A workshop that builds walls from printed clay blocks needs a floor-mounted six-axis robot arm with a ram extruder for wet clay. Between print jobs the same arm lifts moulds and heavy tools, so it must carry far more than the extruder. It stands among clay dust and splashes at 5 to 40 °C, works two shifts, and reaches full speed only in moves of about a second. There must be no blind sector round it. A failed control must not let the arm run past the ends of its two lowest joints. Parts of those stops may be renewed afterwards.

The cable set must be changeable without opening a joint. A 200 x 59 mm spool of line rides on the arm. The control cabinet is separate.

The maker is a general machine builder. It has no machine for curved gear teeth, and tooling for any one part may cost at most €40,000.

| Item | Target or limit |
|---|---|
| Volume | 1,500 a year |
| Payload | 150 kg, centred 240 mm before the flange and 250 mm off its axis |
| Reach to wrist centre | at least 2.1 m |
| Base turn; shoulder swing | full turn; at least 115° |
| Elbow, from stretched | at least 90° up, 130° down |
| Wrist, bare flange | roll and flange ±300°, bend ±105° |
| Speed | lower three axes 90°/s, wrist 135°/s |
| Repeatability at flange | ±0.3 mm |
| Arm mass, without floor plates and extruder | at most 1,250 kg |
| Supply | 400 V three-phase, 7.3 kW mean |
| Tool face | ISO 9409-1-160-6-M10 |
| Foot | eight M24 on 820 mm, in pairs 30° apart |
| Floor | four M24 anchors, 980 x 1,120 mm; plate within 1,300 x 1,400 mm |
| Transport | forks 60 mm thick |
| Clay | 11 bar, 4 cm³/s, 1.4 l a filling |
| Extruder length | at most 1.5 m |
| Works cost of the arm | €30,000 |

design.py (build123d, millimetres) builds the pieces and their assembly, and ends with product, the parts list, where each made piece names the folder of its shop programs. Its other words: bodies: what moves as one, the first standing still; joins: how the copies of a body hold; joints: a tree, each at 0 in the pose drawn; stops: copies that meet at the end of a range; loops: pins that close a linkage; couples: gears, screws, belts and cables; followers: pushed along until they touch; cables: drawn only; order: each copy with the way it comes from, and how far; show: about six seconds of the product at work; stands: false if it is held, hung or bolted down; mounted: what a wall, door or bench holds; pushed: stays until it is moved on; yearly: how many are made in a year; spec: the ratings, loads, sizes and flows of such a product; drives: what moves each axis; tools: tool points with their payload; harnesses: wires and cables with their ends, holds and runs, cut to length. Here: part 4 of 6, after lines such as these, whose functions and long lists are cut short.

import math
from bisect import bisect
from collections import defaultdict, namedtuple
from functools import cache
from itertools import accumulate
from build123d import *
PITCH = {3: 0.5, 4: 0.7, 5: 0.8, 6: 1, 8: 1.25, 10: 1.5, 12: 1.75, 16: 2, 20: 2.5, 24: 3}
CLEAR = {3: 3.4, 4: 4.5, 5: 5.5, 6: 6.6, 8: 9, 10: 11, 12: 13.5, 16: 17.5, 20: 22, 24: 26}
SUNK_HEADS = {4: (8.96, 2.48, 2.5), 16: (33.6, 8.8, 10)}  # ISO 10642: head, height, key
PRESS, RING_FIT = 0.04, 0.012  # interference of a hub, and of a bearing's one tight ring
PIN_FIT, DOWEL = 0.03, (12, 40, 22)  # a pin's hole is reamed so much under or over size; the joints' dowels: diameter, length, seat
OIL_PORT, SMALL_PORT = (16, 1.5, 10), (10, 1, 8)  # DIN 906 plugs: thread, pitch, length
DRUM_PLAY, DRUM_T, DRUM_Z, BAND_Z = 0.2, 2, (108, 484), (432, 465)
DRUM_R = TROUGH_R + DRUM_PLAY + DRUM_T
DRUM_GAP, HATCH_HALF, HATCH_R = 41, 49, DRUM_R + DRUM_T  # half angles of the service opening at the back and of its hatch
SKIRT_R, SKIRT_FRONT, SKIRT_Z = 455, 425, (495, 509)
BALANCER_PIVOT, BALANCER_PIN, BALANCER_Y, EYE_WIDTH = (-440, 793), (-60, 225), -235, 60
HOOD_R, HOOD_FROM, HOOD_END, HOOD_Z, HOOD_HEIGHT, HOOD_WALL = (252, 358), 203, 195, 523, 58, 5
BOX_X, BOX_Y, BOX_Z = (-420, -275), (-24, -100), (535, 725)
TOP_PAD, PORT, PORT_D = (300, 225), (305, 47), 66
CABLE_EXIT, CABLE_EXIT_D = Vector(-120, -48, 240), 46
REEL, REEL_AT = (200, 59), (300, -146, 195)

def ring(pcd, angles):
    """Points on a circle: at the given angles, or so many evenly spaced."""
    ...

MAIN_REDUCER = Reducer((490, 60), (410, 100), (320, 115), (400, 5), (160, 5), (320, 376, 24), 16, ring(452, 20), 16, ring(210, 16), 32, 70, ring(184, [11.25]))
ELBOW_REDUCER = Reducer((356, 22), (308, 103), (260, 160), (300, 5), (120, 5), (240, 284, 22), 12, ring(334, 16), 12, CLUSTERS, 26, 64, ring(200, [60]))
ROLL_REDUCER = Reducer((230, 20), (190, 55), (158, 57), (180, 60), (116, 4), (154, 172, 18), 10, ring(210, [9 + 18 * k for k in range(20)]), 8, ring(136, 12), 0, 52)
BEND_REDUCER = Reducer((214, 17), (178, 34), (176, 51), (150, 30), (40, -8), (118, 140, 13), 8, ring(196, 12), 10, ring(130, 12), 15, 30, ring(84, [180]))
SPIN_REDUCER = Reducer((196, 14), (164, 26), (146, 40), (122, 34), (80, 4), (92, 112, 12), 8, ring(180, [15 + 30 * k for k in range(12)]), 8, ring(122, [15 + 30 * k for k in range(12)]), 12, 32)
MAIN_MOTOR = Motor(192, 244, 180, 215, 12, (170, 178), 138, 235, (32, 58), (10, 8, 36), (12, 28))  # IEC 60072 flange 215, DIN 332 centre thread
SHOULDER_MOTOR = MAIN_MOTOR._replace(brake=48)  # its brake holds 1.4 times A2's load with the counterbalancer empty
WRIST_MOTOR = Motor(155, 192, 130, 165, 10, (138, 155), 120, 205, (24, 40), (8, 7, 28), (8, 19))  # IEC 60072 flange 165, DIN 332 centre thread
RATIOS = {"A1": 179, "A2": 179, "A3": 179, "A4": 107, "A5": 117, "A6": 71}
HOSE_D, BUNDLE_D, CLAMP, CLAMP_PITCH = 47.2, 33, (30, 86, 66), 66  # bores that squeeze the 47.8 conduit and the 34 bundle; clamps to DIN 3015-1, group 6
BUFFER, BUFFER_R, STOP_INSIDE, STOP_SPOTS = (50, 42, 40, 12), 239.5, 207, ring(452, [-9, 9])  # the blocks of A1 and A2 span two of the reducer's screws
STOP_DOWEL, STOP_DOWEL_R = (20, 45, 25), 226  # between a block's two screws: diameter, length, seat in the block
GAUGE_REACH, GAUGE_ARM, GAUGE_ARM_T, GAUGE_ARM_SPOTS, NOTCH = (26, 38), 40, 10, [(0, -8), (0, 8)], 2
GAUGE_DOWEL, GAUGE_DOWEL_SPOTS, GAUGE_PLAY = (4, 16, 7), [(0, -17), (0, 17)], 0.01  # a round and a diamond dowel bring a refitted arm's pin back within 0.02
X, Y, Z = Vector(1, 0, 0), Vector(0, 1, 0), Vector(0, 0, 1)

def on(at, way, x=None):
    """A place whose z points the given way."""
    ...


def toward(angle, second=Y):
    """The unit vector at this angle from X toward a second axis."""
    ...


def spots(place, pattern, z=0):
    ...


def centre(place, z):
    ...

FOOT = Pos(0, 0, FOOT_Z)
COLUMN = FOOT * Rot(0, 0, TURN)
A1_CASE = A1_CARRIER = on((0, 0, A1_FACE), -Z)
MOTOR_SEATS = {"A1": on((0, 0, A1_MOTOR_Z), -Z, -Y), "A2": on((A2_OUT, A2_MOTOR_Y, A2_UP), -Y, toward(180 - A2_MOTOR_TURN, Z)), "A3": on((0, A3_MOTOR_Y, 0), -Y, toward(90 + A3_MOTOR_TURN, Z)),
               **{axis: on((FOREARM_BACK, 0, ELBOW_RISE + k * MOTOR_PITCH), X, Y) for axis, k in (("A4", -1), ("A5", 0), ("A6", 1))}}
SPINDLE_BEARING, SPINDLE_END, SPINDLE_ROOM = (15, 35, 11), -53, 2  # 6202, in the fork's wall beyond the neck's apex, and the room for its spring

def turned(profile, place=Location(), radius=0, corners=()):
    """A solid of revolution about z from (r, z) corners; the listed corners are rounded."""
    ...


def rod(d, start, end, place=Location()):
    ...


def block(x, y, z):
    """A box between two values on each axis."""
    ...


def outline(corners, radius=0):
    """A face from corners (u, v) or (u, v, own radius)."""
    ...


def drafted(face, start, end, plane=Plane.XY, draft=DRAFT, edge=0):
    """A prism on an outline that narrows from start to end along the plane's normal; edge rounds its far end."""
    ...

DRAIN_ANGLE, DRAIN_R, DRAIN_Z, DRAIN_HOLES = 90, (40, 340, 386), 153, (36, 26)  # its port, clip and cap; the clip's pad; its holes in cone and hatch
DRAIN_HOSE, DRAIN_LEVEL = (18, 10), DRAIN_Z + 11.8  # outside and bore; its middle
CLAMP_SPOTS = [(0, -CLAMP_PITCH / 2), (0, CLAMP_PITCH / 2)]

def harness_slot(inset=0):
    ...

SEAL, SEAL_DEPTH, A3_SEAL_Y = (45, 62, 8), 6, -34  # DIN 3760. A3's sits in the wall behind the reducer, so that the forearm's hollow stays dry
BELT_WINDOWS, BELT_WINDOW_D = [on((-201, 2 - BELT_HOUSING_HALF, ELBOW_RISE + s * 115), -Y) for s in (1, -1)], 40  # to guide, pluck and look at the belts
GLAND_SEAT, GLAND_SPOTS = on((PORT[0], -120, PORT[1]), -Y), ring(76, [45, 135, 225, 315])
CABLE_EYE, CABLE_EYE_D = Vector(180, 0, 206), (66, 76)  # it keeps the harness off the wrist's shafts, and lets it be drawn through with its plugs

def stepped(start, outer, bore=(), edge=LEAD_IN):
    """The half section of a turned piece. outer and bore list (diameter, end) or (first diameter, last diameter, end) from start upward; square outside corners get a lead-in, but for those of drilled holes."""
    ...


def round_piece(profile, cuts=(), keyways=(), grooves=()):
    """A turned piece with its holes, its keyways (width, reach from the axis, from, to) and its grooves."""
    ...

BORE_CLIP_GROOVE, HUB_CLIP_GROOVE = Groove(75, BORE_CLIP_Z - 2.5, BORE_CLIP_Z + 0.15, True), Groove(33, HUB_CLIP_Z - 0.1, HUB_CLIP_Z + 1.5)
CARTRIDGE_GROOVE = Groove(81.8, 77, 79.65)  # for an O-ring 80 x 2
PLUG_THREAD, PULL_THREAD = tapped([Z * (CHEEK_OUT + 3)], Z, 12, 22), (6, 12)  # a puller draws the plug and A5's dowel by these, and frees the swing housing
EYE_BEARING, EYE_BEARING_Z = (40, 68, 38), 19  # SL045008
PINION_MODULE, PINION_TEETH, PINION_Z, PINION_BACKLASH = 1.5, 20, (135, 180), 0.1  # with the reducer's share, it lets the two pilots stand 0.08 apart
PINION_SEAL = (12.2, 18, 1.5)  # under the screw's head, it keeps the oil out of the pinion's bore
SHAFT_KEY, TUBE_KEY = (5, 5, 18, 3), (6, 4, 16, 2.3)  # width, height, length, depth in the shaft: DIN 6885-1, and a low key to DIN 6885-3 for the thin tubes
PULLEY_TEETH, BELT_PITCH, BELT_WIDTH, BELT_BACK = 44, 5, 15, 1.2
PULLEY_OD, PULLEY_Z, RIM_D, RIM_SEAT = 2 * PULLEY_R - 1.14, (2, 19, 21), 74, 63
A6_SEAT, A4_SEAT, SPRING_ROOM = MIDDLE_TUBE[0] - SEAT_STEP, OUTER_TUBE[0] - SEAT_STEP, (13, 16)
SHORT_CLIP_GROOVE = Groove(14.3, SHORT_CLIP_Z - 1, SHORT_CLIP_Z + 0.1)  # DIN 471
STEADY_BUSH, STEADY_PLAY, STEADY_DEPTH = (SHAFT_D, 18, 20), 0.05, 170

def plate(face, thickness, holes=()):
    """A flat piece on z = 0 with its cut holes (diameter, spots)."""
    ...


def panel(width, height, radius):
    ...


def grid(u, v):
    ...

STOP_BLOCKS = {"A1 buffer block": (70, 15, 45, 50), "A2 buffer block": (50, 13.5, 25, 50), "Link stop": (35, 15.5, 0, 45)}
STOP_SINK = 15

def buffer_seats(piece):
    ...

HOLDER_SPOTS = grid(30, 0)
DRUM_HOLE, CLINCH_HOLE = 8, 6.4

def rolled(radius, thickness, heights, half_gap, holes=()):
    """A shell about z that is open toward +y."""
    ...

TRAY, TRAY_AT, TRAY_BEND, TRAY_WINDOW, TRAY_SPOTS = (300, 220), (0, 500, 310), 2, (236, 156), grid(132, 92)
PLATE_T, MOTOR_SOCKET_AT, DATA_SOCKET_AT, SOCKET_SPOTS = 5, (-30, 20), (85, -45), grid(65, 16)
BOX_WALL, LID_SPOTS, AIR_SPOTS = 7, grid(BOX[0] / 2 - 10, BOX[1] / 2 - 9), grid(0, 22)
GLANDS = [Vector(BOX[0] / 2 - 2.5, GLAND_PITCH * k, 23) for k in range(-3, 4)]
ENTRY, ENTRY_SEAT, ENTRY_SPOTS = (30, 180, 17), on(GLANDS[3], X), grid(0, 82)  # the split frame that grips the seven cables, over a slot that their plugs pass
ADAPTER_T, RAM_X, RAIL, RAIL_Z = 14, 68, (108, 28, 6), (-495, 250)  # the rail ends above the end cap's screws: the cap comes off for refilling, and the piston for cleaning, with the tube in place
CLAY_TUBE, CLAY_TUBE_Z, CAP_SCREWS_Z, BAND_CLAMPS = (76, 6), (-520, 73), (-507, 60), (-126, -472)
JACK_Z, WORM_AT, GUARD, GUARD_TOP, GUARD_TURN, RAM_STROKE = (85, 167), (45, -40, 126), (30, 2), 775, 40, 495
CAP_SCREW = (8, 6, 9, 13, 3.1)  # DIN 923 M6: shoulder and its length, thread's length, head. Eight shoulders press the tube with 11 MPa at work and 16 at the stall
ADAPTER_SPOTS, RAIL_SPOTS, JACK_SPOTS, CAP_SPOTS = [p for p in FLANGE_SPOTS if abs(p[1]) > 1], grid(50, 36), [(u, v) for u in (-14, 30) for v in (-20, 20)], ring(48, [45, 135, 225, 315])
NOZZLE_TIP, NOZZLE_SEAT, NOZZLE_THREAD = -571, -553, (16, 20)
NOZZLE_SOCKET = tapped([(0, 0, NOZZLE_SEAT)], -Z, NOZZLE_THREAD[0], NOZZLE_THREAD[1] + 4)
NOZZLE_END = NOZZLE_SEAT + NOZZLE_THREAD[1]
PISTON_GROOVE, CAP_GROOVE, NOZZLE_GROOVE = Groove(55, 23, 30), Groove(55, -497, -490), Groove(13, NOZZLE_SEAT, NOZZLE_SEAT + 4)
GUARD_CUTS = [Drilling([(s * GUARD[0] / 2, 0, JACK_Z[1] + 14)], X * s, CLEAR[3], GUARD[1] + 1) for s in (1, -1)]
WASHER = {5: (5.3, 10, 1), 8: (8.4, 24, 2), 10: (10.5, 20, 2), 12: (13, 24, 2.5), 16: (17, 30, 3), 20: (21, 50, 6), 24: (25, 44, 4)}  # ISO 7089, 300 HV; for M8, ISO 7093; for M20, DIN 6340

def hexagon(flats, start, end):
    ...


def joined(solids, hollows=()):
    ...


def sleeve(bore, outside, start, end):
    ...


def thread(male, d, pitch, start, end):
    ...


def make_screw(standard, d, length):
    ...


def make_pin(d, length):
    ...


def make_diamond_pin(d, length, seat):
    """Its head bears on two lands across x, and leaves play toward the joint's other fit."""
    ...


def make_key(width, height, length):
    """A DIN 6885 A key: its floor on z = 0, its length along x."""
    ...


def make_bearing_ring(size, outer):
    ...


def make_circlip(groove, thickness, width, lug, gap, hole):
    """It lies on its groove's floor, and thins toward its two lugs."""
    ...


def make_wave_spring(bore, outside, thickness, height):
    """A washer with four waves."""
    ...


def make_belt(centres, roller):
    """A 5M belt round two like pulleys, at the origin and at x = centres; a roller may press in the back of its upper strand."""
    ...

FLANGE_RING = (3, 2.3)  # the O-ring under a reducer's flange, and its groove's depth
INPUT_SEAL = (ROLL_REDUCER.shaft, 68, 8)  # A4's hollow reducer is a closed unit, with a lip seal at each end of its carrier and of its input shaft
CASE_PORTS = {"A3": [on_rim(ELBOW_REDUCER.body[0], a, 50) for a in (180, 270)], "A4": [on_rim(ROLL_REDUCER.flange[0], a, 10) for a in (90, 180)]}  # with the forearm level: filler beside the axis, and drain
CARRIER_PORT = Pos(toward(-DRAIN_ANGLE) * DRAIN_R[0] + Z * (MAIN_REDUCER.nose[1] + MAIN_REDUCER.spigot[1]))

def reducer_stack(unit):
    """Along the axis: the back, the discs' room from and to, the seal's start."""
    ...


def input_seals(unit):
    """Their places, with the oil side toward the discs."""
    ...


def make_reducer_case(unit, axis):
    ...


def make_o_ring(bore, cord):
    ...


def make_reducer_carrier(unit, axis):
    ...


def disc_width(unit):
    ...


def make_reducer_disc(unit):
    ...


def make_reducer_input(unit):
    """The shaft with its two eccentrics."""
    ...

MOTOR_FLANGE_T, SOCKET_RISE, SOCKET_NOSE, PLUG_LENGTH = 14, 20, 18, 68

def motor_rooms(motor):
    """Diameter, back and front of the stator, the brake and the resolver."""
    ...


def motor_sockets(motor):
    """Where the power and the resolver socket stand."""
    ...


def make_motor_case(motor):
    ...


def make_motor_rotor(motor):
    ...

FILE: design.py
def make_motor_inner(motor, k):
    d, back, front = motor_rooms(motor)[k]
    return sleeve(0.6 * d if k == 0 else motor.shaft[0] + 4, d, back, front)


def make_angled_socket():
    """An M23 socket that swivels on its M20 foot; the plug goes on along x."""
    nose = on((0, 0, SOCKET_RISE), X)
    return joined([turned(stepped(-7, [(20, 0), (28, SOCKET_RISE + 14)], edge=2)), rod(25, 0, SOCKET_NOSE, nose), rod(23, 0, SOCKET_NOSE + 10, nose)])


def make_round_plug():
    return round_piece(stepped(0, [(28, 20), (25, 24), (27, 54), (22, 57), (25, PLUG_LENGTH)], [(23, 11), (0, PLUG_LENGTH)], 1))


def make_data_socket():
    return joined([rod(20, -PLATE_T - 12, 0), hexagon(27, 0, 8), rod(23, 8, 18)])


def make_motor_socket():  # bulkhead housing of size 24 B
    return joined([plate(panel(140, 43, 5), 4, [(CLEAR[4], SOCKET_SPOTS)]), plate(panel(118, 43, 5), 28), block((-54, 54), (-16, 16), (-20, 0))])


def make_motor_plug():
    return joined([drafted(panel(118, 43, 6), 0, 70, edge=4), rod(40, 0, 80, on((0, 0, 42), X)), block((-35, 35), (-25, 25), (-20, 12))], [block((-40, 40), (-21.5, 21.5), (-21, 0))])


# ---------------------------------------------------------------- counterbalancer: eyes about z, the barrel along x
BARREL_D, BARREL_END, BOOT_D, BOOT = 130, 500, 98, (52, 362)
ALONG = on((0, 0, 0), X)


def eye_bore():
    return turned(stepped(-EYE_WIDTH, [(62, -EYE_BEARING[2] / 2), (EYE_BEARING[1] - 2 * RING_FIT, EYE_WIDTH)], edge=0))


def make_balancer_barrel():
    barrel = stepped(50, [(52, 84), (BARREL_D, BARREL_END - 30), (BARREL_D + 6, BARREL_END)], [(0, 110), (50.1, BARREL_END)], 2)
    return joined([turned(barrel, ALONG), turned(stepped(-EYE_WIDTH / 2, [(150, EYE_WIDTH / 2)], edge=3))],
                  [eye_bore(), sleeve(74, BOOT_D + 2, 245, BARREL_END).moved(ALONG)])


def make_balancer_rod():
    return joined([rod(50, -480, -60, ALONG)])


def make_balancer_boot():
    folds = [(BOOT_D / 2 - 6 * (k % 2), -BOOT[0] - 10 * k) for k in range(14)]
    return joined([turned([(27, -BOOT[0]), *folds, (BOOT_D / 2 - 3, -BOOT[1]), (39, -BOOT[1]), (39, -BOOT[0] - 8), (27, -BOOT[0] - 8)], ALONG)])


def make_balancer_eye():
    return joined([turned(stepped(-EYE_WIDTH / 2, [(100, EYE_WIDTH / 2)], edge=2)), rod(54, -60, -30, ALONG)], [eye_bore()])


def make_balancer_gauge():
    return joined([rod(26, 0, 62, on((400, BARREL_D / 2, 0), Y)), rod(12, 0, 90, on((400, BARREL_D / 2, 0), Y)), turned(stepped(0, [(12, 30), (56, 52)], edge=2), Pos(400, BARREL_D / 2 + 34, 0))])


# ---------------------------------------------------------------- fittings
def make_clamp(bore):
    with BuildPart() as clamp:
        add(plate(panel(*CLAMP[:2], 5), CLAMP[2], [(CLEAR[6], CLAMP_SPOTS)]))
        add(rod(bore, -20, 20, on((0, 0, CLAMP[2] / 2), X)), mode=Mode.SUBTRACT)
    return clamp.part


HOOK_RISE, EYE_DROP = 34, 57


def make_conduit_gland():
    body = turned(stepped(-16, [(PORT_D - 0.4, 0), (86, 6), (62, 24), (68, 44)], [(HOSE_D + 8, HOSE_D, 10), (HOSE_D, 44)], 1))
    return joined([body], [rod(CLEAR[4], 0, 6, Pos(*p)) for p in GLAND_SPOTS])


def make_cable_hook():
    with BuildPart() as hook:
        with BuildLine(Plane.YZ) as wire:
            FilletPolyline((0, -14), (0, HOOK_RISE), (50, HOOK_RISE), radius=9)
        with BuildSketch(Plane.XY.offset(-14)):
            Circle(3)
        sweep(path=wire.line)
    return hook.part


def make_cable_eye():
    inner, outer = (d / 2 for d in CABLE_EYE_D)
    return joined([rod(6, -3, inner + 3 - EYE_DROP), turned([(inner, -8), (outer, -8), (outer, 8), (inner, 8)], on(-Z * EYE_DROP, X), 4, (0, 3))])


def make_hole_plug(d, ribs, head):
    barbs = [step for k in range(-ribs, 0) for step in ((d - 2, d + PRESS, 4 * k + 2), (d + PRESS, 4 * k + 3.2), (d - 2, 4 * k + 4))]
    return round_piece(stepped(-4 * ribs, [*barbs, (head[0], head[1] - 1.5), (head[0], head[0] - 3, head[1])], [(d - 6, 0), (0, head[1])], 0))


def make_slot_lining():
    """It keeps the harness off the cast edge of the skirt's slot"""
    with BuildPart() as lining:
        add(harness_slot())
        add(harness_slot(2), mode=Mode.SUBTRACT)
        add(rod(2 * SKIRT_R, 489, HOOD_Z - 2), mode=Mode.INTERSECT)
    return lining.part


def make_earth_stud(length):
    """Stud, collar and nut, with room for the lug between them."""
    return joined([rod(8, -length, 18), hexagon(17, 0, 6), hexagon(13, 8, 16)])


def make_conduit_holder():
    return joined([plate(panel(84, 40, 6), 6, [(CLEAR[6], HOLDER_SPOTS)]), rod(26, 0, 22), block((-5, 5), (-40, 40), (14, 22)), sleeve(76, 90, 14, 26)])


def make_gauge_cartridge(reach):
    return joined([turned(stepped(-reach, [(0.5, 3, 1.25 - reach), (3, 5 - reach), (6, -9), (12, 8)], edge=0)), hexagon(14, 0, 4)], [rod(5, 3, 8)])


def make_oil_plug(d, length):  # DIN 906, without its taper
    return joined([turned(stepped(-length, [(d, 0)]))], [hexagon(d / 2, -length / 2, 0)])


DRAIN_PORT, DRAIN_END = (A1_CARRIER * CARRIER_PORT).position, toward(DRAIN_ANGLE) * DRAIN_R[2] + Z * DRAIN_LEVEL


def make_drain_hose():
    """From its swivel stud in A1's carrier to its cap."""
    with BuildPart() as hose:
        with BuildLine() as run:
            FilletPolyline(DRAIN_PORT, (DRAIN_PORT.X, DRAIN_PORT.Y, DRAIN_END.Z), DRAIN_END, radius=110)
        with BuildSketch(Plane(DRAIN_PORT)):
            Circle(DRAIN_HOSE[0] / 2)
            Circle(DRAIN_HOSE[1] / 2, mode=Mode.SUBTRACT)
        sweep(path=run.line)
        add(joined([rod(OIL_PORT[0], 0, 12), hexagon(22, -20, 0)], [rod(DRAIN_HOSE[1] + 1, -20, 12)]).moved(Pos(DRAIN_PORT)))
        add(hexagon(19, -12, 8).moved(on(DRAIN_END, toward(DRAIN_ANGLE), toward(DRAIN_ANGLE + 90))))
    return hose.part


def make_cable_entry():
    return plate(panel(*ENTRY[:2], 12), ENTRY[2], [(CLEAR[5], ENTRY_SPOTS), (6.8, [(0, p.Y) for p in GLANDS])])


def make_air_unit():
    """Filter-regulator on its pipe, with a ball valve; y is up."""
    upright = on((0, 0, 150), Y)
    return joined([plate(panel(36, 62, 6), 5, [(CLEAR[5], AIR_SPOTS)]), rod(20, 0, 290), hexagon(27, 5, 22), hexagon(27, 92, 110), hexagon(27, 225, 270), block((-27, 27), (-22, 30), (118, 182)),
                   turned(stepped(-92, [(12, -80), (48, 0), (42, 44), (34, 66)], edge=3), upright), rod(40, 0, 50, on((0, 8, 150), X)), rod(16, -85, 0, on((0, 0, 280), Y))])


def make_reel():
    d, width = REEL
    with BuildPart() as reel:
        add(turned(stepped(0, [(d, 4), (90, width - 4), (d, width)], [(12.3, width)])))
        with BuildSketch():
            with PolarLocations(72, 3):
                add(outline([(-18, -9), (18, -18), (18, 18), (-18, 9)], 7))
            with Locations(*ring(d - 10, [120 * k + a for k in range(3) for a in (-7, 7)])):
                Circle(2)  # for the line's end
        extrude(amount=width, mode=Mode.SUBTRACT)
    return reel.part


NUT = {6: (10, 5.2), 8: (13, 6.8)}  # ISO 4032: across flats, height


def make_nut(d):
    flats, height = NUT[d]
    return joined([hexagon(flats, 0, height)], [rod(d, 0, height)])


# ---------------------------------------------------------------- the extruder's bought parts
RAIL_FACE = ADAPTER_T + RAIL[2] - RAM_X
WORM = on(WORM_AT, -X)
JACK_BACK = on((RAIL_FACE, 0, WORM_AT[2]), X)
STEPPER_SPOTS = grid(23.57, 23.57)  # NEMA 23
GUIDE = 25.6  # the jack's square neck, and the block on its screw that slides in the guard and keeps the screw from turning
GUARD_SCREWS = [Rot(0, 0, GUARD_TURN) * on(Z * cut.points[0][2], cut.way) for cut in GUARD_CUTS]


def make_band_clamp():
    r = CLAY_TUBE[0] / 2
    return joined([rod(2 * r + 2, -6, 6), rod(11, RAIL_FACE, 0, ALONG), rod(10, -22, 6, on((r + 5.3, 0, 0), Y))], [rod(2 * r, -7, 7), rod(6, RAIL_FACE, RAIL_FACE + 8, ALONG)])


def make_cap_screw():
    d, shoulder, length, head, high = CAP_SCREW
    return joined([turned(stepped(-length, [(6, 0), (d, shoulder), (head, shoulder + high)]))], [block((-head, head), (-0.8, 0.8), (shoulder + high / 2, shoulder + high))])


def make_jack_housing():
    low, high = JACK_Z
    body = [block((RAIL_FACE, 32), (-32, 32), (low, high)), rod(40, 0, 70, WORM), plate(panel(57, 57, 4), 8).moved(WORM), plate(panel(GUIDE, GUIDE, 2), 25).moved(Pos(0, 0, high) * Rot(0, 0, GUARD_TURN))]
    fins = [block((-30, 36), (-14, 37), (z, z + 3)) for z in range(low + 8, high - 5, 9)]
    feet = [plate(panel(16, 40, 3), 8, [(CLEAR[6], [(0, -12), (0, 12)])]).moved(on((32, 12, z), X)) for z in (low + 12, high - 12)]
    holes = [rod(16.2, low, high + 25), rod(20.1, 0, 64, WORM), rod(38.2, 0, 2, WORM), *[rod(5, 0, 8, WORM * Pos(*p)) for p in STEPPER_SPOTS],
             *[rod(6, 0, 12, JACK_BACK * Pos(*p)) for p in JACK_SPOTS], *[rod(5, low, low + 10, Pos(*p)) for p in CAP_SPOTS], rod(60.4, WORM_AT[2] - 10.1, WORM_AT[2] + 10.1), block((-8, 8), (-35, 0), (WORM_AT[2] - 8, WORM_AT[2] + 8))]
    return joined(body + fins + feet, holes + [rod(3, 0, GUIDE, place) for place in GUARD_SCREWS])


def make_jack_screw():
    return joined([rod(16, 27, 690), plate(panel(GUIDE, GUIDE, 2), 20).moved(Pos(0, 0, 690) * Rot(0, 0, GUARD_TURN))], [rod(6, 27, 42)])


# ---------------------------------------------------------------- catalogue units
STEPPER_S = 56.4  # side of the square flange
STEPPER_L = 76  # body length behind the flange's face
STEPPER_P = 47.14  # pitch of the four screw holes
STEPPER_HOLE = 5.1  # screw hole: thread's diameter (NEMA 8 to 17, tapped) or through hole (23, 34)
STEPPER_DEEP = 5  # depth of the screw hole
STEPPER_PILOT = 38.1  # centring boss's diameter
STEPPER_PH = 1.6  # centring boss's height
STEPPER_D = 8  # shaft diameter
STEPPER_SL = 21  # shaft's length from the flange's face
STEPPER_FLAT = 7.5  # from the flat, or the keyway's floor, to the shaft's far side; equal to D if round
STEPPER_CUT = 8  # width of the flat or keyway
STEPPER_CL = 15  # length of the flat or keyway from the shaft's end
STEPPER_FRONT = 5  # front end cap's thickness
STEPPER_REAR = 14  # rear end cap's thickness
STEPPER_CH = 4  # chamfer of the four corners
STEPPER_HEAD = 4.8  # room cut in the corners for screw heads, radius; 0 if the holes are tapped
STEPPER_HOOD, TERMINALS, TERMINAL_PITCH = (20, 48, 34), (16, 22, 12), 5.08  # the hood on its rear end, and the screw terminals before it: height, width, length


def stepper_helper(top, tall):
    """A length of the body behind the flange, with room for the screw heads."""
    with BuildPart() as block:
        with Locations((0, 0, top - tall / 2)):
            Box(STEPPER_S, STEPPER_S, tall)
        chamfer(block.edges().filter_by(Axis.Z), STEPPER_CH)
        if STEPPER_HEAD:
            for a in (45, 135, 225, 315):
                with Locations(Location((0, 0, 0), (0, 0, a)) * Location((STEPPER_P * 0.7071, 0, top - tall / 2))):
                    Cylinder(STEPPER_HEAD, tall, mode=Mode.SUBTRACT)
                    Box(STEPPER_S, 2 * STEPPER_HEAD, tall, align=(Align.MIN, Align.CENTER, Align.CENTER), mode=Mode.SUBTRACT)
    return block.part


def make_stepper_caps():
    with BuildPart() as caps:
        with Locations((0, 0, -STEPPER_FRONT / 2)):
            Box(STEPPER_S, STEPPER_S, STEPPER_FRONT)
        chamfer(caps.edges().filter_by(Axis.Z), STEPPER_CH)
        with Locations((0, 0, STEPPER_PH / 2)):
            Cylinder(STEPPER_PILOT / 2, STEPPER_PH)
        with Locations((0, 0, STEPPER_PH)):
            Hole(STEPPER_D / 2 + 0.1, STEPPER_PH + STEPPER_FRONT - 1)
            CounterBoreHole(STEPPER_D / 2 + 0.1, STEPPER_D * 0.9, 0.6, STEPPER_PH + 1)  # shallow recess in front of the bearing
        with Locations(*[(x, y, 0) for x in (-STEPPER_P / 2, STEPPER_P / 2) for y in (-STEPPER_P / 2, STEPPER_P / 2)]):
            Hole(STEPPER_HOLE / 2, STEPPER_DEEP)
        add(stepper_helper(STEPPER_REAR - STEPPER_L, STEPPER_REAR))
        if not STEPPER_HEAD:
            with Locations(*[(x, y, -STEPPER_L + 0.6) for x in (-STEPPER_P / 2, STEPPER_P / 2) for y in (-STEPPER_P / 2, STEPPER_P / 2)]):
                Cylinder((STEPPER_S - STEPPER_P) / 4, 1.2, mode=Mode.SUBTRACT)  # the case screws' heads lie in these
    return caps.part


def make_stepper_stator():
    return stepper_helper(-STEPPER_FRONT, STEPPER_L - STEPPER_FRONT - STEPPER_REAR)


def make_stepper_shaft():
    low = 1.2 - STEPPER_FRONT
    with BuildPart() as shaft:
        with Locations((0, 0, (STEPPER_SL + low) / 2)):
            Cylinder(STEPPER_D / 2, STEPPER_SL - low)
        chamfer(shaft.edges().group_by(Axis.Z)[-1], 0.06 * STEPPER_D)
        if STEPPER_FLAT < STEPPER_D:
            with Locations((0, STEPPER_FLAT - STEPPER_D / 2, STEPPER_SL - STEPPER_CL / 2)):
                Box(STEPPER_CUT, STEPPER_D, STEPPER_CL, align=(Align.CENTER, Align.MIN, Align.CENTER), mode=Mode.SUBTRACT)
    return shaft.part


TERMINAL_FACE = Vector(STEPPER_S / 2 + TERMINALS[0] - 5, 0, STEPPER_HOOD[2] + TERMINALS[2] - STEPPER_L)


def make_stepper_hood():
    high, wide, long = STEPPER_HOOD
    with BuildPart() as hood:
        add(block((STEPPER_S / 2, STEPPER_S / 2 + high), (-wide / 2, wide / 2), (-STEPPER_L, long - STEPPER_L)))
        fillet(hood.faces().sort_by(Axis.X)[-1].edges(), 3)
    return hood.part


def make_stepper_terminals():
    high, wide, long = TERMINALS
    mouths = [TERMINAL_FACE + Y * k * TERMINAL_PITCH for k in (-1.5, -0.5, 0.5, 1.5)]
    return joined([block((STEPPER_S / 2, STEPPER_S / 2 + high), (-wide / 2, wide / 2), (TERMINAL_FACE.Z - long, TERMINAL_FACE.Z))],
                  [hole for p in mouths for hole in (rod(3, -5, 0, Pos(p)), rod(3.5, 3, 6, on(p - Z * 4, X)))])


CLIP_D = 18  # diameter of the cable, pipe or hose that it holds
CLIP_W = 15  # width of the steel band
CLIP_T = 1  # thickness of the band
CLIP_LINER = 1.8  # thickness of the rubber under the band
CLIP_BEND = 1.5  # inner radius of the upper leg's bend
CLIP_HOLE = 6.4  # screw hole
CLIP_HX = 17.0  # from the bundle's axis to the screw
CLIP_END = 24.5  # from the bundle's axis to the legs' end
CLIP_RUN = 7.85  # straight rubber on the lower leg
CLIP_ARC = 296  # how far the rubber goes round the loop
CLIP_WIDE = 17.4  # width over the rubber


def make_clip_band():
    r, b = CLIP_D / 2 + CLIP_LINER + CLIP_T / 2, CLIP_BEND + CLIP_T / 2  # to the middle of the band: the loop, the upper leg's bend
    zl, zu = r + CLIP_T / 2, 1.5 * CLIP_T + 0.2
    fall = math.asin((zl - zu - b) / (r + b))
    xb = (r + b) * math.cos(fall)
    deg = math.degrees(fall)
    with BuildPart() as band:
        with BuildLine(Plane.XZ) as path:
            Line((CLIP_END, CLIP_T / 2), (0, CLIP_T / 2))
            CenterArc((0, zl), r, -90, -270 - deg)
            CenterArc((xb, zu + b), b, 180 - deg, 90 + deg)
            Line((xb, zu), (CLIP_END, zu))
        with BuildSketch(Plane(origin=(CLIP_END, 0, CLIP_T / 2), x_dir=(0, 1, 0), z_dir=(-1, 0, 0))):
            Rectangle(CLIP_W, CLIP_T)
        sweep(path=path.line)
        with Locations((CLIP_HX, 0)):
            Cylinder(CLIP_HOLE / 2, 10, mode=Mode.SUBTRACT)
        fillet(band.edges().filter_by(Axis.Z).group_by(Axis.X)[-1], 0.4 * CLIP_W)  # the legs' rounded ends
    return band.part


def make_clip_liner():
    r = CLIP_D / 2 + CLIP_LINER  # the band's inside
    zl = r + CLIP_T
    with BuildPart() as liner:
        with BuildSketch(Plane.YZ) as channel:  # a channel that grips the band's edges
            with Locations((0, (CLIP_T + CLIP_LINER - 0.8) / 2)):
                Rectangle(CLIP_WIDE, CLIP_T + CLIP_LINER + 0.8)
            with Locations((0, CLIP_T / 2)):
                Rectangle(CLIP_W + 0.1, CLIP_T + 0.1, mode=Mode.SUBTRACT)
            with Locations((0, -0.5)):
                Rectangle(CLIP_W - 4, 1.2, mode=Mode.SUBTRACT)
        extrude(amount=CLIP_RUN)
        revolve(channel.sketch, axis=Axis((0, 0, zl), (0, 1, 0)), revolution_arc=CLIP_ARC)
        split(bisect_by=Plane.XY)  # the screw presses the lips flat on the face below
    return liner.part


def make_shaft_seal(shaft, outside, w):  # DIN 3760 A; its oil side looks along z
    r, h = shaft / 2, (outside - shaft) / 2
    ring = [(0.93, 0), (1, 0.1), (1, 0.9), (0.93, 1), (0.76, 1), (0.72, 0.95), (0.72, 0.28)]
    # the lip touches the shaft at 0.72 of the width: steep (45 deg) on the oil side, shallow (25 deg) on the air side
    lip = [(0.3, 0.28), (0.25, 0.42), (0.3, 0.56), (0.3, 0.76), (0.36, 0.8), (0.36, 0.88), (0.3, 0.95), (0.23, 0.95), (0, 0.72), (0.205, 0.28), (0.22, 0)]
    with BuildPart() as seal:
        with BuildSketch(Plane.XZ):
            with BuildLine():
                Polyline(*[(r + a * h, b * w) for a, b in ring], *[(r + a * w, b * w) for a, b in lip], close=True)
            make_face()
            with Locations((r + 0.34 * w, 0.66 * w)):
                Circle(0.07 * w)  # the garter spring, in its groove, a little to the air side of the edge
        revolve(axis=Axis.Z)
    return seal.part

# ================================================================ pieces, their places and the order of assembly
ORANGE, BLACK = "#e0681c paint", "black paint"
PIECES, SHAPES, PLACES, BODIES, JOINS = {}, {}, defaultdict(list), defaultdict(list, base=[]), []

for material, finish, names in (
        ("ductile iron", ORANGE, ["Base", "Column"]),
        ("aluminium A356", ORANGE, ["Link arm", "Forearm", "Wrist root", "Wrist fork", "Swing housing", "Wrist cover", "Cable cover", "Conduit block"]),  # the foundry brings every A356 casting to T6 before it is machined
        ("aluminium A356", "dark grey paint", ["Resolver box"]),
        ("mild steel S235", ORANGE, ["Conduit collar"]),
        ("galvanised steel DX51D", "zinc steel", ["Perforated plate"]),
        ("aluminium 6063-T6", BLACK, ["Extruder rail"]),
        ("aluminium 6063-T6", "aluminium", ["Screw guard"]),
        ("aluminium 6061-T6", BLACK, ["Extruder adapter", "Top cap"]),
        ("aluminium 6061-T6", "black anodised aluminium", ["End cap"]),
        ("wear steel 450 HB", "blackened steel", ["Stop ring"]),
        ("structural steel S355", "blackened steel", ["Stop anvil", *STOP_BLOCKS]),
        ("mild steel S235", "blackened steel", ["Gauge arm", "Bearing clamp"]),
        ("steel DC01", "steel", ["Cartridge shim"]),
        ("aluminium 6061-T6", "aluminium", ["Line retainer"]),
        ("mild steel S235", "dark grey paint", ["Floor plate", "Base plate", "Box lid"]),
        ("mild steel S235", BLACK, ["Link plate", "Reel bracket", "Guide arm", "Connector plate", "Notch bar", "Notch post"]),
        ("steel DC01", BLACK, ["Drum", "Drum band", "Drum hatch", "Connector box"]),
        ("steel C45", "blackened steel", ["Tool flange", "Bearing cartridge", "Nose cartridge", "Motor sleeve", "A4 motor pulley", "A6 motor pulley", "A4 pulley", "A6 pulley", "Quill pulley", "Shaft pulley", "Pulley rim", "Pin washer"]),
        ("steel C45", ORANGE, ["Centring plug", "Eye cap"]),
        ("alloy steel 42CrMo4", "blackened steel", ["Balancer pin", "Gear spindle"]),
        ("case-hardening steel 16MnCr5", "steel", ["Motor pinion", "Large mitre gear", "Quill mitre gear", "Small mitre gear", "Cross shaft"]),
        ("hardened shaft steel", "steel", ["A4 tube", "A5 shaft", "A6 tube", "Pivot shaft"]),
        ("stainless steel 303", "stainless steel", ["Nozzle"]),
        ("acetal (POM)", "grey plastic", ["Piston", "Slide ring"]),
        ("PC", "#9a7850 plastic", ["Clay tube"]),
        ("rubber NBR", "black rubber", ["Cover gasket"]),
        ("foam", "black rubber", ["Lid gasket"]),
        ("FR4", "green plastic", ["Resolver board"])):
    for name in names:
        folder = name.lower().replace(" ", "_")
        PIECES[name], SHAPES[name] = {"folder": folder, "material": material, "finish": finish}, globals()["make_" + folder]
PIECES["Nozzle"]["threads"] = [thread(True, NOZZLE_SOCKET.d, NOZZLE_SOCKET.pitch, Z * NOZZLE_GROOVE[2], Z * NOZZLE_END)]
PIECES["End cap"]["threads"] = [thread(False, NOZZLE_SOCKET.d, NOZZLE_SOCKET.pitch, Z * NOZZLE_SEAT, Z * (NOZZLE_SEAT + NOZZLE_SOCKET.thread))]


def buy(name, shape, sold_as, finish=None, grams=None, material="steel", **more):
    PIECES[name], SHAPES[name] = {"bought": sold_as, **({"finish": finish} if finish else {}), **({"material": material, "grams": round(grams, 1)} if grams else {}), **more}, shape
    return name


def fit(piece, body, *places):
    """Places copies of a piece on a body, and gives their names."""
    names = [f"{piece}-{len(PLACES[piece]) + k + 1}" for k in range(len(places))]
    PLACES[piece] += places
    BODIES[body] += names
    return names


def copies(piece):
    shape = SHAPES[piece]()
    return [Part(shape.wrapped.Moved(place.wrapped)) for place in PLACES[piece]]


def point(place, *at):
    return [round(v, 3) for v in (place * Pos(*at)).position]


def way(place, direction=Z):
    return [round(v, 6) for v in (place * Pos(direction)).position - place.position]


def put(names, place=None, travel=0):
    """A step of the order: the copies come in against the place's z, or along it if travel is negative."""
    return {"put": names, **({"from": way(place, Z * math.copysign(1, travel)), "travel": abs(travel)} if travel else {})}


def group(name, steps, place, travel):
    return [{"group": name, "steps": steps}, put(["@" + name], place, travel)]


def pressed(piece, body, place, travel, into, how="press"):
    names = fit(piece, body, place)
    JOINS.append([names[0], into, how])
    return put(names, place, travel)


def pressed_group(name, steps, place, travel, into, how="press"):
    """A group whose first copy is joined to another copy."""
    JOINS.append([steps[0]["put"][0], into, how])
    return group(name, steps, place, travel)


def last(piece):
    return f"{piece}-{len(PLACES[piece])}"


def screws(d, length, body, place, pattern=((0, 0),), z=0, standard="ISO4762", painted=False):
    """Screws whose heads bear at z and look along the place's z. Socket screws are of grade 12.9. The robot's are set with medium thread locker, the extruder's dry."""
    kind = {"ISO4762": "Screw", "ISO7380": "Button screw", "ISO4017": "Bolt"}[standard]
    piece = buy(f"{kind} M{d}x{length}" + " painted" * painted, lambda: make_screw(standard, d, length), f"{standard} M{d}x{length}", ORANGE if painted else "blackened steel" if kind == "Screw" else "zinc steel")
    return put(fit(piece, body, *[place * Pos(u, v, z) for u, v in pattern]), place, length + 5)


def sunk_screws(d, length, body, place, pattern=((0, 0),), z=0):
    piece = buy(f"Countersunk screw M{d}x{length}", lambda: make_screw("ISO10642", d, length), f"countersunk socket screw ISO 10642 M{d} x {length}, 10.9", "blackened steel", 7e-3 * d * d * length,
                threads=[thread(True, d, PITCH[d], (0, 0, -SUNK_HEADS[d][1]), (0, 0, -length))])
    return put(fit(piece, body, *[place * Pos(u, v, z) for u, v in pattern]), place, length + 5)


def side_entry(step, hub, reach):
    """The step's copies one by one: each comes in under an overhang, toward the hub's z axis, and then goes to its place."""
    steps = []
    for name in step["put"]:
        piece, number = name.rsplit("-", 1)
        spot = (hub.inverse() * PLACES[piece][int(number) - 1]).position
        steps.append({"put": [name], "path": [[v * step["travel"] for v in step["from"]], way(hub, Vector(spot.X, spot.Y).normalized() * reach)]})
    return steps


def washer(d):
    sold_as = {8: ("large washer ISO7093 M8, 24 x 2", "zinc steel", 6.2), 20: ("thick washer DIN 6340 21 x 50 x 6", "zinc steel", 76)}.get(d, [f"ISO7089 M{d}"])
    return buy(f"Washer M{d}", lambda: sleeve(*WASHER[d][:2], 0, WASHER[d][2]), *sold_as)


def washered(d, length, body, place, pattern, z, painted=False):
    """Screws on hardened washers. At 90 kN for M16, 55 for M12 and 40 for M10 these press a casting with under 200 MPa."""
    return [put(fit(washer(d), body, *[place * Pos(u, v, z) for u, v in pattern]), place, 25), screws(d, length, body, place, pattern, z + WASHER[d][2], painted=painted)]


def nut(d):
    return buy(f"Nut M{d}", lambda: make_nut(d), f"ISO4032 M{d}")


def pin(size, body, place, into, travel=45):
    """A pin that is pressed into the face at this place."""
    d, length, seat = size
    piece = buy(f"Pin {d}x{length}", lambda: make_pin(d, length), f"hardened dowel pin {d} m6 x {length}, steel, ISO 8734", "ground steel", 6.1e-3 * d * d * length)
    return pressed(piece, body, place * Pos(0, 0, -seat), travel, into)


def diamond_pin(size, body, place, into, travel=45):
    """The same for a joint's second fit, which lies along the place's x."""
    d, length, seat = size
    piece = buy(f"Diamond pin {d}x{length}", lambda: make_diamond_pin(*size), f"hardened diamond locating pin {d} m6 x {length}, steel, with a shank to press in", "ground steel", 5.4e-3 * d * d * length)
    return pressed(piece, body, place * Pos(0, 0, -seat), travel, into)


def dowel(unit, carrier, body, into):
    """It clocks a link on a reducer's carrier, whose spigot centres it."""
    u, v = unit.dowel[0]
    return diamond_pin(DOWEL, body, carrier * on((u, v, unit.nose[1]), -Z, (u, v, 0)), into)


def bolts(d, length, place, pattern):
    return [put(fit(washer(d), "base", *[place * Pos(*p) for p in pattern]), place, 90), screws(d, length, "base", place, pattern, WASHER[d][2], "ISO4017")]


def bearing(code, size, place, travel, inner, outer, kind="sealed ball bearing"):
    """inner, outer: the body of each ring, and the copy that it is pressed to. Only one ring is tight, and that one is pushed on; all have C3 clearance."""
    grams, names = 4.2e-3 * (size[1] ** 2 - size[0] ** 2) * size[2], []
    for is_outer, (body, seat) in enumerate((inner, outer)):
        piece = buy(f"Bearing {code} {('inner', 'outer')[is_outer]}", lambda is_outer=is_outer: make_bearing_ring(size, is_outer), f"{kind} {code}, {size[0]} x {size[1]} x {size[2]}, C3",
                    "ground steel", grams * (0.35, 0.65)[is_outer], "bearing steel")
        names += fit(piece, body, place)
        JOINS.extend([[names[-1], seat, "press"]] if seat else [])
    return put(names, place, travel)


def key(sizes, at, body, place, into):
    size = sizes[:3]
    piece = buy("Key {}x{}x{}".format(*size), lambda: make_key(*size), ("low key DIN 6885-3" if sizes is TUBE_KEY else "parallel key DIN6885") + " A {} x {} x {}, steel C45".format(*size), "steel", 7e-3 * math.prod(size))
    return pressed(piece, body, place * on(at, X), 8, into)


def shaft_seal(size, body, place, travel, into):
    piece = buy("Shaft seal {}x{}".format(*size), lambda: make_shaft_seal(size[0], size[1] + 2 * PRESS, size[2]), "rotary shaft seal {} x {} x {}, type A, fkm".format(*size), "black rubber", 1.7e-3 * (size[1] ** 2 - size[0] ** 2) * size[2], "rubber FKM")
    return pressed(piece, body, place, travel, into)


def oil_plugs(body, frame, places, size=OIL_PORT):
    d, pitch, length = size
    piece = buy(f"Screw plug M{d}", lambda: make_oil_plug(d, length), f"taper screw plug DIN906 M{d}x{pitch}, steel, hexagon socket {d // 2}", "blackened steel", 4.8e-3 * d * d * length,
                threads=[thread(True, d, pitch, (0, 0, 0), (0, 0, -length))])
    return [put(fit(piece, body, frame * place), frame * place, 45) for place in places]


FLIP = Rot(180, 0, 0)
REDUCERS = {"A1": ("Main", MAIN_REDUCER, 105, 8000), "A2": ("Main", MAIN_REDUCER, 105, 8000), "A3": ("Elbow", ELBOW_REDUCER, 52, 3200),
            "A4": ("Roll", ROLL_REDUCER, 14, 1000), "A5": ("Bend", BEND_REDUCER, 11, 1000), "A6": ("Spin", SPIN_REDUCER, 7, 600)}  # size, kg, rated N m


def reducer(axis, place, carrier, shaft, bodies):
    """Case, carrier and input shaft on their three bodies, with main bearings, discs and seals.
    A1 and A2 share their oil with the column's gear rooms, A5 and A6 with the swing housing. The forearm's sealed wall shuts A3's back, and A4 is sealed all round; these two have plugs of their own."""
    size, unit, kg, torque = REDUCERS[axis]
    back, first, end, seal = reducer_stack(unit)
    bore, outside, width = unit.bearing
    threads = [thread(False, unit.out_screw, PITCH[unit.out_screw], (*p, unit.nose[1]), (*p, unit.nose[1] - unit.out_depth)) for p in unit.out_spots if unit.out_depth]
    port = lambda at, d, pitch, length: thread(False, d, pitch, at.position, centre(at, -length - 4))
    threads += [port(CARRIER_PORT, *OIL_PORT)] * (unit is MAIN_REDUCER)
    part = lambda name, shape, finish, share, **more: buy(f"{size} reducer {name}", shape, f"cycloidal reducer {RATIOS[axis]}:1, {torque} N m, flange {unit.flange[0]}, with main bearings and seals", finish, 1000 * kg * share, **more)
    return [*fit(part("case", lambda: make_reducer_case(unit, axis), "blackened steel" if unit is MAIN_REDUCER else ORANGE, 0.4, threads=[port(at, *SMALL_PORT) for at in CASE_PORTS.get(axis, ())]), bodies[0], place),
            *fit(part("main bearing", lambda: sleeve(bore, outside, 0, width), "ground steel", 0.04), bodies[0], place * Pos(0, 0, first - width), place * Pos(0, 0, end)),
            *fit(part("seal", lambda: sleeve(bore, outside, seal, unit.body[1]), "black rubber", 0.003, material="rubber"), bodies[0], place, *[place * Pos(0, 0, first - width - unit.body[1])] * (unit is ROLL_REDUCER)),
            *[fit(part("input seal", lambda: make_shaft_seal(*INPUT_SEAL), "black rubber", 0.002, material="rubber FKM"), bodies[1], carrier * at)[0] for at in input_seals(unit)],
            *fit(part("O-ring", lambda: make_o_ring(unit.pilot[0] + 5, FLANGE_RING[0]), "black rubber", 0.0002, material="rubber NBR"), bodies[0], place * Pos(0, 0, FLANGE_RING[1] / 2)),
            *fit(part("carrier", lambda: make_reducer_carrier(unit, axis), ORANGE if unit is BEND_REDUCER else "steel", 0.36, threads=threads), bodies[1], carrier),
            *fit(part("disc", lambda: make_reducer_disc(unit), "ground steel", 0.065), bodies[1], *[carrier * Pos(0, 0, first + k * disc_width(unit)) for k in (0, 1)]),
            *fit(part("input", lambda: make_reducer_input(unit), "steel", 0.027), bodies[2], shaft)]


COPY = {}  # the copies that drives, couples and harness name
SOCKETS = {}  # each motor socket's copy, and the place of its plug
buy("Angled socket", make_angled_socket, "M23 swivelling angled socket, 630 V 28 A", "#55565a paint", 95, "zinc",
    threads=[thread(True, 20, 1.5, (0, 0, 0), (0, 0, -7)), thread(True, 23, 1, (SOCKET_NOSE, 0, SOCKET_RISE), (SOCKET_NOSE + 10, 0, SOCKET_RISE))])
buy("Round plug", make_round_plug, "M23 keyed cable plug, 630 V 28 A", "nickel", 110, "zinc", threads=[thread(False, 23, 1, (0, 0, 0), (0, 0, 11))])


def motor(axis, frame, body, rotor_body, swivel, rotor_turn=0):
    """The steps that give a servomotor with its two sockets."""
    size, unit, kg, rating = ("Shoulder", SHOULDER_MOTOR, 27, "5 kW, 24 N m at standstill, 55 N m peak, brake 55 N m") if axis == "A2" else ("Main", MAIN_MOTOR, 26, "5 kW, 24 N m at standstill, 55 N m peak, brake 42 N m") if axis in ("A1", "A3") else ("Wrist", WRIST_MOTOR, 13, "2.8 kW, 10.5 N m at standstill, 26 N m peak, brake 12 N m")
    place = frame * MOTOR_SEATS[axis]
    part = lambda name, shape, finish, share, **more: buy(f"{size} motor {name}", shape, f"AC servo motor 400 V {rating}, 3000 rpm, with 24 V brake and resolver", finish, 1000 * kg * share, **more)
    sockets, length, (d, depth) = motor_sockets(unit), unit.shaft[1], unit.centre
    case = fit(part("case", lambda: make_motor_case(unit), "#26272a paint", 0.24, material="aluminium", threads=[thread(False, 20, 1.5, p, p - X * 8) for p in sockets]), body, place)
    rotor = fit(part("rotor", lambda: make_motor_rotor(unit), "steel", 0.23, threads=[thread(False, d, PITCH[d], Z * length, Z * (length - depth))]), rotor_body, place * Rot(0, 0, rotor_turn))
    inner = [fit(part(name, lambda k=k: make_motor_inner(unit, k), finish, share), body, place)[0] for k, (name, finish, share) in enumerate((("stator", "copper", 0.41), ("brake", "zinc steel", 0.11), ("resolver", "brass", 0.01)))]
    COPY[axis + " motor"] = [case[0], rotor[0]]
    feet = [place * on(p, X, Z) * Rot(0, 0, -swivel) for p in sockets]
    names = fit("Angled socket", body, *feet)
    SOCKETS.update({axis + kind: (name, body, foot * on((SOCKET_NOSE, 0, SOCKET_RISE), X)) for kind, name, foot in zip(("power", "resolver"), names, feet)})
    return [put(case + rotor + inner), put(names, feet[0], 15)]


def motor_screws(axis, frame, body, unit, length):
    return screws(unit.screw, length, body, frame * MOTOR_SEATS[axis] * FLIP, ring(unit.pcd, [45, 135, 225, 315]), MOTOR_FLANGE_T)


def main_motor(axis, frame, body, swivel, sealed_in=None):
    place = frame * MOTOR_SEATS[axis]
    steps = [*motor(axis, frame, body, axis + " rotor", swivel), put(fit("Motor pinion", axis + " rotor", place), place, 70),
             put(fit("Pinion seal", axis + " rotor", place * Pos(0, 0, PINION_Z[1])), place, 10), screws(MAIN_MOTOR.centre[0], 140, axis + " rotor", place, z=PINION_Z[1] + PINION_SEAL[2])]
    seal = [shaft_seal(SEAL, body, place * Pos(0, 0, SEAL_DEPTH), -40, sealed_in)] if sealed_in else []
    return [*seal, *group(axis + " motor", steps, place, -500 if axis == "A1" else -260), motor_screws(axis, frame, body, MAIN_MOTOR, 30)]


def input_place(axis, frame, case):
    """A main reducer's input shaft stands as its motor's pinion does."""
    seat = Plane(MOTOR_SEATS[axis])
    return frame * on(case.position, seat.z_dir, seat.x_dir)


def clamp(piece, body, place):
    return [put(fit(piece, body, place), place, 100), screws(6, 80, body, place, CLAMP_SPOTS, CLAMP[2])]


def gauge(body, place, reach=GAUGE_REACH[0]):
    piece = buy(f"Gauge cartridge {reach}", lambda: make_gauge_cartridge(reach), f"mastering gauge cartridge M12x1 with sprung pin, reach {reach}", "zinc steel", 16, threads=[thread(True, 12, 1, (0, 0, 0), (0, 0, -9))])
    return put(fit(piece, body, place), place, reach + 5)


def gauge_arm(body, casting, place, reach=GAUGE_REACH[0], side=Pos(0, 0, GAUGE_ARM_T)):
    steps = [put(fit("Gauge arm", body, place)), gauge(body, place * Pos(GAUGE_ARM, 0) * side, reach)]
    return [*[kind(GAUGE_DOWEL, body, place * Pos(*p) * Rot(0, 0, 90), casting, 20) for kind, p in zip((pin, diamond_pin), GAUGE_DOWEL_SPOTS)],
            *group(last("Gauge arm"), steps, place, 40), screws(6, 20, body, place, GAUGE_ARM_SPOTS, GAUGE_ARM_T)]


def buffers(body, frame, places):
    return [put(fit("Buffer", body, frame * place), frame * place, 15) for place in places]


def buffer_block(piece, body, place, length, sides=slice(None)):
    steps = [put(fit(piece, body, place)), pin(STOP_DOWEL, body, place * Pos(STOP_DOWEL_R, 0) * FLIP, last(piece)), *buffers(body, place, buffer_seats(piece)[sides])]
    return [*group(last(piece), steps, place, 80), screws(16, length, body, place, STOP_SPOTS, STOP_BLOCKS[piece][0] - STOP_SINK)]


def on_flange(angle):
    return Pos(0, 0, MAIN_REDUCER.flange[1]) * Rot(0, 0, angle)


def beside_blocks(angles):
    """A main reducer's case screws, without those that go through its buffer blocks."""
    taken = [p for a in angles for p in spots(Rot(0, 0, a), STOP_SPOTS)]
    return [p for p in MAIN_REDUCER.case_spots if all((Vector(p) - q).length > 1 for q in taken)]


def pulley(piece, body, place, rimmed=True):
    return [put(fit(piece, body, place)), *[pressed("Pulley rim", body, place * Pos(0, 0, z), travel, last(piece)) for z, travel in ((0, -10), (PULLEY_Z[1], 80)) if rimmed]]


def belt(centres, body, place, roller=False):
    length = 2 * centres + (PULLEY_TEETH + 2 * roller) * BELT_PITCH
    piece = buy(f"Belt {length}", lambda: make_belt(centres, roller), f"timing belt round-tooth 5 mm, 15 wide, endless, {length} long, {length // BELT_PITCH} teeth, carbon cords", "black rubber", length / 19, "rubber", flexible=True)
    return {"put": fit(piece, body, place), "in_place": "threaded"}


def in_mesh(angle, teeth):
    """Of the like positions of a mitre gear, the one that brings its pulley's grooves under the belt's teeth."""
    return min((angle + 360 * k / teeth for k in range(teeth)), key=lambda a: abs(math.remainder(a, 360 / PULLEY_TEETH)))


buy("Buffer", lambda: round_piece(stepped(-BUFFER[3], [(10, 0), (*BUFFER[:2], BUFFER[2])], edge=0)), "stop buffer 50 x 40 of solid polyurethane, 92 Shore A, with M10 stud", "black rubber", 110, "polyurethane",
    threads=[thread(True, 10, 1.5, (0, 0, 0), (0, 0, -BUFFER[3]))])
buy("Drain hose", make_drain_hose, "oil drain hose 18 x 10, NBR, with swivel stud M16x1.5 and screw cap", "black rubber", 230, "rubber NBR", threads=[thread(True, *OIL_PORT[:2], DRAIN_PORT, DRAIN_PORT + Z * 12)])
P_CLIP = "P-clip 18 mm, band 15 wide, rubber-lined steel, M6"
buy("Hose clip", make_clip_band, P_CLIP, "zinc steel", 12.4, "zinc steel")
buy("Hose clip liner", make_clip_liner, P_CLIP, "black rubber", 2.5, "rubber", flexible=True)
buy("Bore circlip", lambda: make_circlip(BORE_CLIP_GROOVE, 2.5, 6.4, 7.8, 9.6, 3), "bore circlip DIN 472 72 x 2.5, groove 75 x 2.65", "blackened steel", 20, "spring steel", flexible=True)
buy("Shaft circlip", lambda: make_circlip(HUB_CLIP_GROOVE, 1.5, 3.9, 5.6, 5, 2.5), "shaft circlip DIN 471 35 x 1.5, groove 33 x 1.6", "blackened steel", 4, "spring steel", flexible=True)
buy("Small circlip", lambda: make_circlip(SHORT_CLIP_GROOVE, 1, 2.2, 3.6, 2, 1.7), "shaft circlip DIN 471 15 x 1, groove 14.3 x 1.1", "blackened steel", 0.7, "spring steel", flexible=True)
buy("Cartridge O-ring", lambda: make_o_ring(CARTRIDGE_GROOVE.d - 0.4, 2), "O-ring 80 x 2, NBR, stretched over its groove", "black rubber", 1, "rubber NBR")
buy("Pinion seal", lambda: sleeve(*PINION_SEAL[:2], 0, PINION_SEAL[2]), "copper sealing ring DIN 7603 A 12 x 18 x 1.5", "copper", 1.9, "copper")
buy("Steady bush", lambda: round_piece(stepped(0, [STEADY_BUSH[1:]], [(STEADY_BUSH[0] + STEADY_PLAY, STEADY_BUSH[2])], 0.3)), "oil-impregnated sintered bronze bush {} x {} x {}".format(*STEADY_BUSH), "bronze", 10, "sintered bronze")
buy("Pull dowel", lambda: joined([make_pin(*DOWEL[:2])], [rod(PULL_THREAD[0], 0, PULL_THREAD[1] + 4)]), "hardened dowel pin with pulling thread M6, 12 m6 x 40, steel, ISO 8735", "ground steel", 32,
    threads=[thread(False, PULL_THREAD[0], PITCH[PULL_THREAD[0]], (0, 0, 0), Z * PULL_THREAD[1])])
# It takes up the shaft line's tolerances and growth, and preloads its three bearings: pressed by 1.2 at 160 N a mm it gives 190 N, over three times the weight of the two tubes with their pulleys.
buy("Wave spring", lambda: make_wave_spring(47, 54.5, 0.6, SPRING_ROOM[1] - SPRING_ROOM[0] + 0.2), "wave spring washer for bearings 47 x 54.5 x 0.6, four waves, 4.2 high when free", "blackened steel", 2.9, "spring steel", flexible=True)
# With 90 N it preloads the two bearings of the neck's small gear, and holds that gear back on its shim.
buy("Spindle spring", lambda: make_wave_spring(29, 34.5, 0.4, SPINDLE_ROOM + 0.2), "wave spring washer for bearings 29 x 34.5 x 0.4, four waves, 2.7 high when free", "blackened steel", 0.9, "spring steel", flexible=True)
buy("Toothed washer", lambda: sleeve(*WASHER[5][:2], 0, WASHER[5][2]), "serrated lock washer DIN 6798 A 5.3 x 10", "zinc steel", 0.3)
buy("Conduit clamp", lambda: make_clamp(HOSE_D), "pipe clamp DIN 3015-1, group 6, for 48 mm, with cover plate", "black plastic", 120, "PA6")
buy("Loop clamp", lambda: make_clamp(BUNDLE_D), "pipe clamp DIN 3015-1, group 6, with a rubber insert for 34 mm", "black plastic", 140, "PA6")
buy("Conduit gland", make_conduit_gland, "split flanged conduit elbow, 45 degrees, for 48 mm", "black plastic", 90, "PA6")
buy("Cable bush", lambda: round_piece(stepped(-28, [(CABLE_EXIT_D + 2, 8)], [(30, 8)], 1.5)), "split rubber cable bush 48 x 30", "black rubber", 40, "rubber")
buy("Slot lining", make_slot_lining, "self-adhesive rubber grommet strip 2 x 32, cut to length", "black rubber", 35, "rubber")
buy("Cable hook", make_cable_hook, "square screw hook M6", "zinc steel", 20, threads=[thread(True, 6, 1, (0, 0, 8), (0, 0, -14))])
buy("Cable eye", make_cable_eye, "smooth cable guide eye 66, polyamide, on an M6 stud with a locking patch", "black plastic", 30, "PA6", threads=[thread(True, 6, 1, (0, 0, -3), (0, 0, -18))])
buy("Loop liner", lambda: rolled(DRUM_R - DRUM_T - 0.1, 8, (160, 476), HATCH_HALF), "polyurethane wear strip 8 x 316, cut to length", "black plastic", 5000, "polyurethane")  # the harness loop slides on it
buy("Window plug", lambda: make_hole_plug(BELT_WINDOW_D, 3, (BELT_WINDOW_D + 8, 3)), "ribbed hole plug 40", "#2c2c2c plastic", 10, "HDPE")
buy("Port plug", lambda: make_hole_plug(PORT_D, 3, (88, 4)), "ribbed hole plug 66", "#2c2c2c plastic", 30, "HDPE")
buy("Conduit holder", make_conduit_holder, "ring holder for a tool conduit", "zinc steel", 380)
for name, length in (("Earth stud", 12), ("Plate stud", PLATE_T)):
    buy(name, lambda length=length: make_earth_stud(length), f"earth stud M8 x {length} with serrated collar and lock nut", "brass", 28, "brass", threads=[thread(True, 8, 1.25, (0, 0, 0), (0, 0, -length))])
buy("Cable entry", make_cable_entry, "split cable entry frame with seven screening grommets for 6 to 7 mm, for cables with plugs", "black plastic", 110, "PA6")
buy("Clinch nut", lambda: joined([rod(8.7, 0, 2), rod(CLINCH_HOLE, -0.9, 0)], [rod(5, -1, 2)]), "CLINCH M5")
buy("Air unit", make_air_unit, "compressed-air filter-regulator G1/2 with gauge, ball valve and wall flange", "#b9b3a4 paint", 1100, "zinc")  # for air-driven tools; with the electric extruder it has no hoses
CONNECTOR_SET = "heavy-duty connector set 24 B, six motor modules 5 + PE with leading earth contacts on the frame, 690 V 40 A: bulkhead housing, hood and locking levers"
buy("Motor socket", make_motor_socket, CONNECTOR_SET, "grey paint", 420, "aluminium")
buy("Motor plug", make_motor_plug, CONNECTOR_SET, "grey paint", 560, "aluminium")
buy("Data socket", make_data_socket, "M23 panel socket, 12 pins", "nickel", 60, "zinc", threads=[thread(True, 20, 1.5, (0, 0, 0), (0, 0, -12)), thread(True, 23, 1, (0, 0, 8), (0, 0, 18))])

# ---------------------------------------------------------------- base and column
TRAY_PLACE = FOOT * on(TRAY_AT, -Y)
PANEL = FOOT * on(TRAY_AT, Y)
BOX_PLACE = COLUMN * on((sum(BOX_X) / 2, BOX_Y[0], sum(BOX_Z) / 2), -Y)
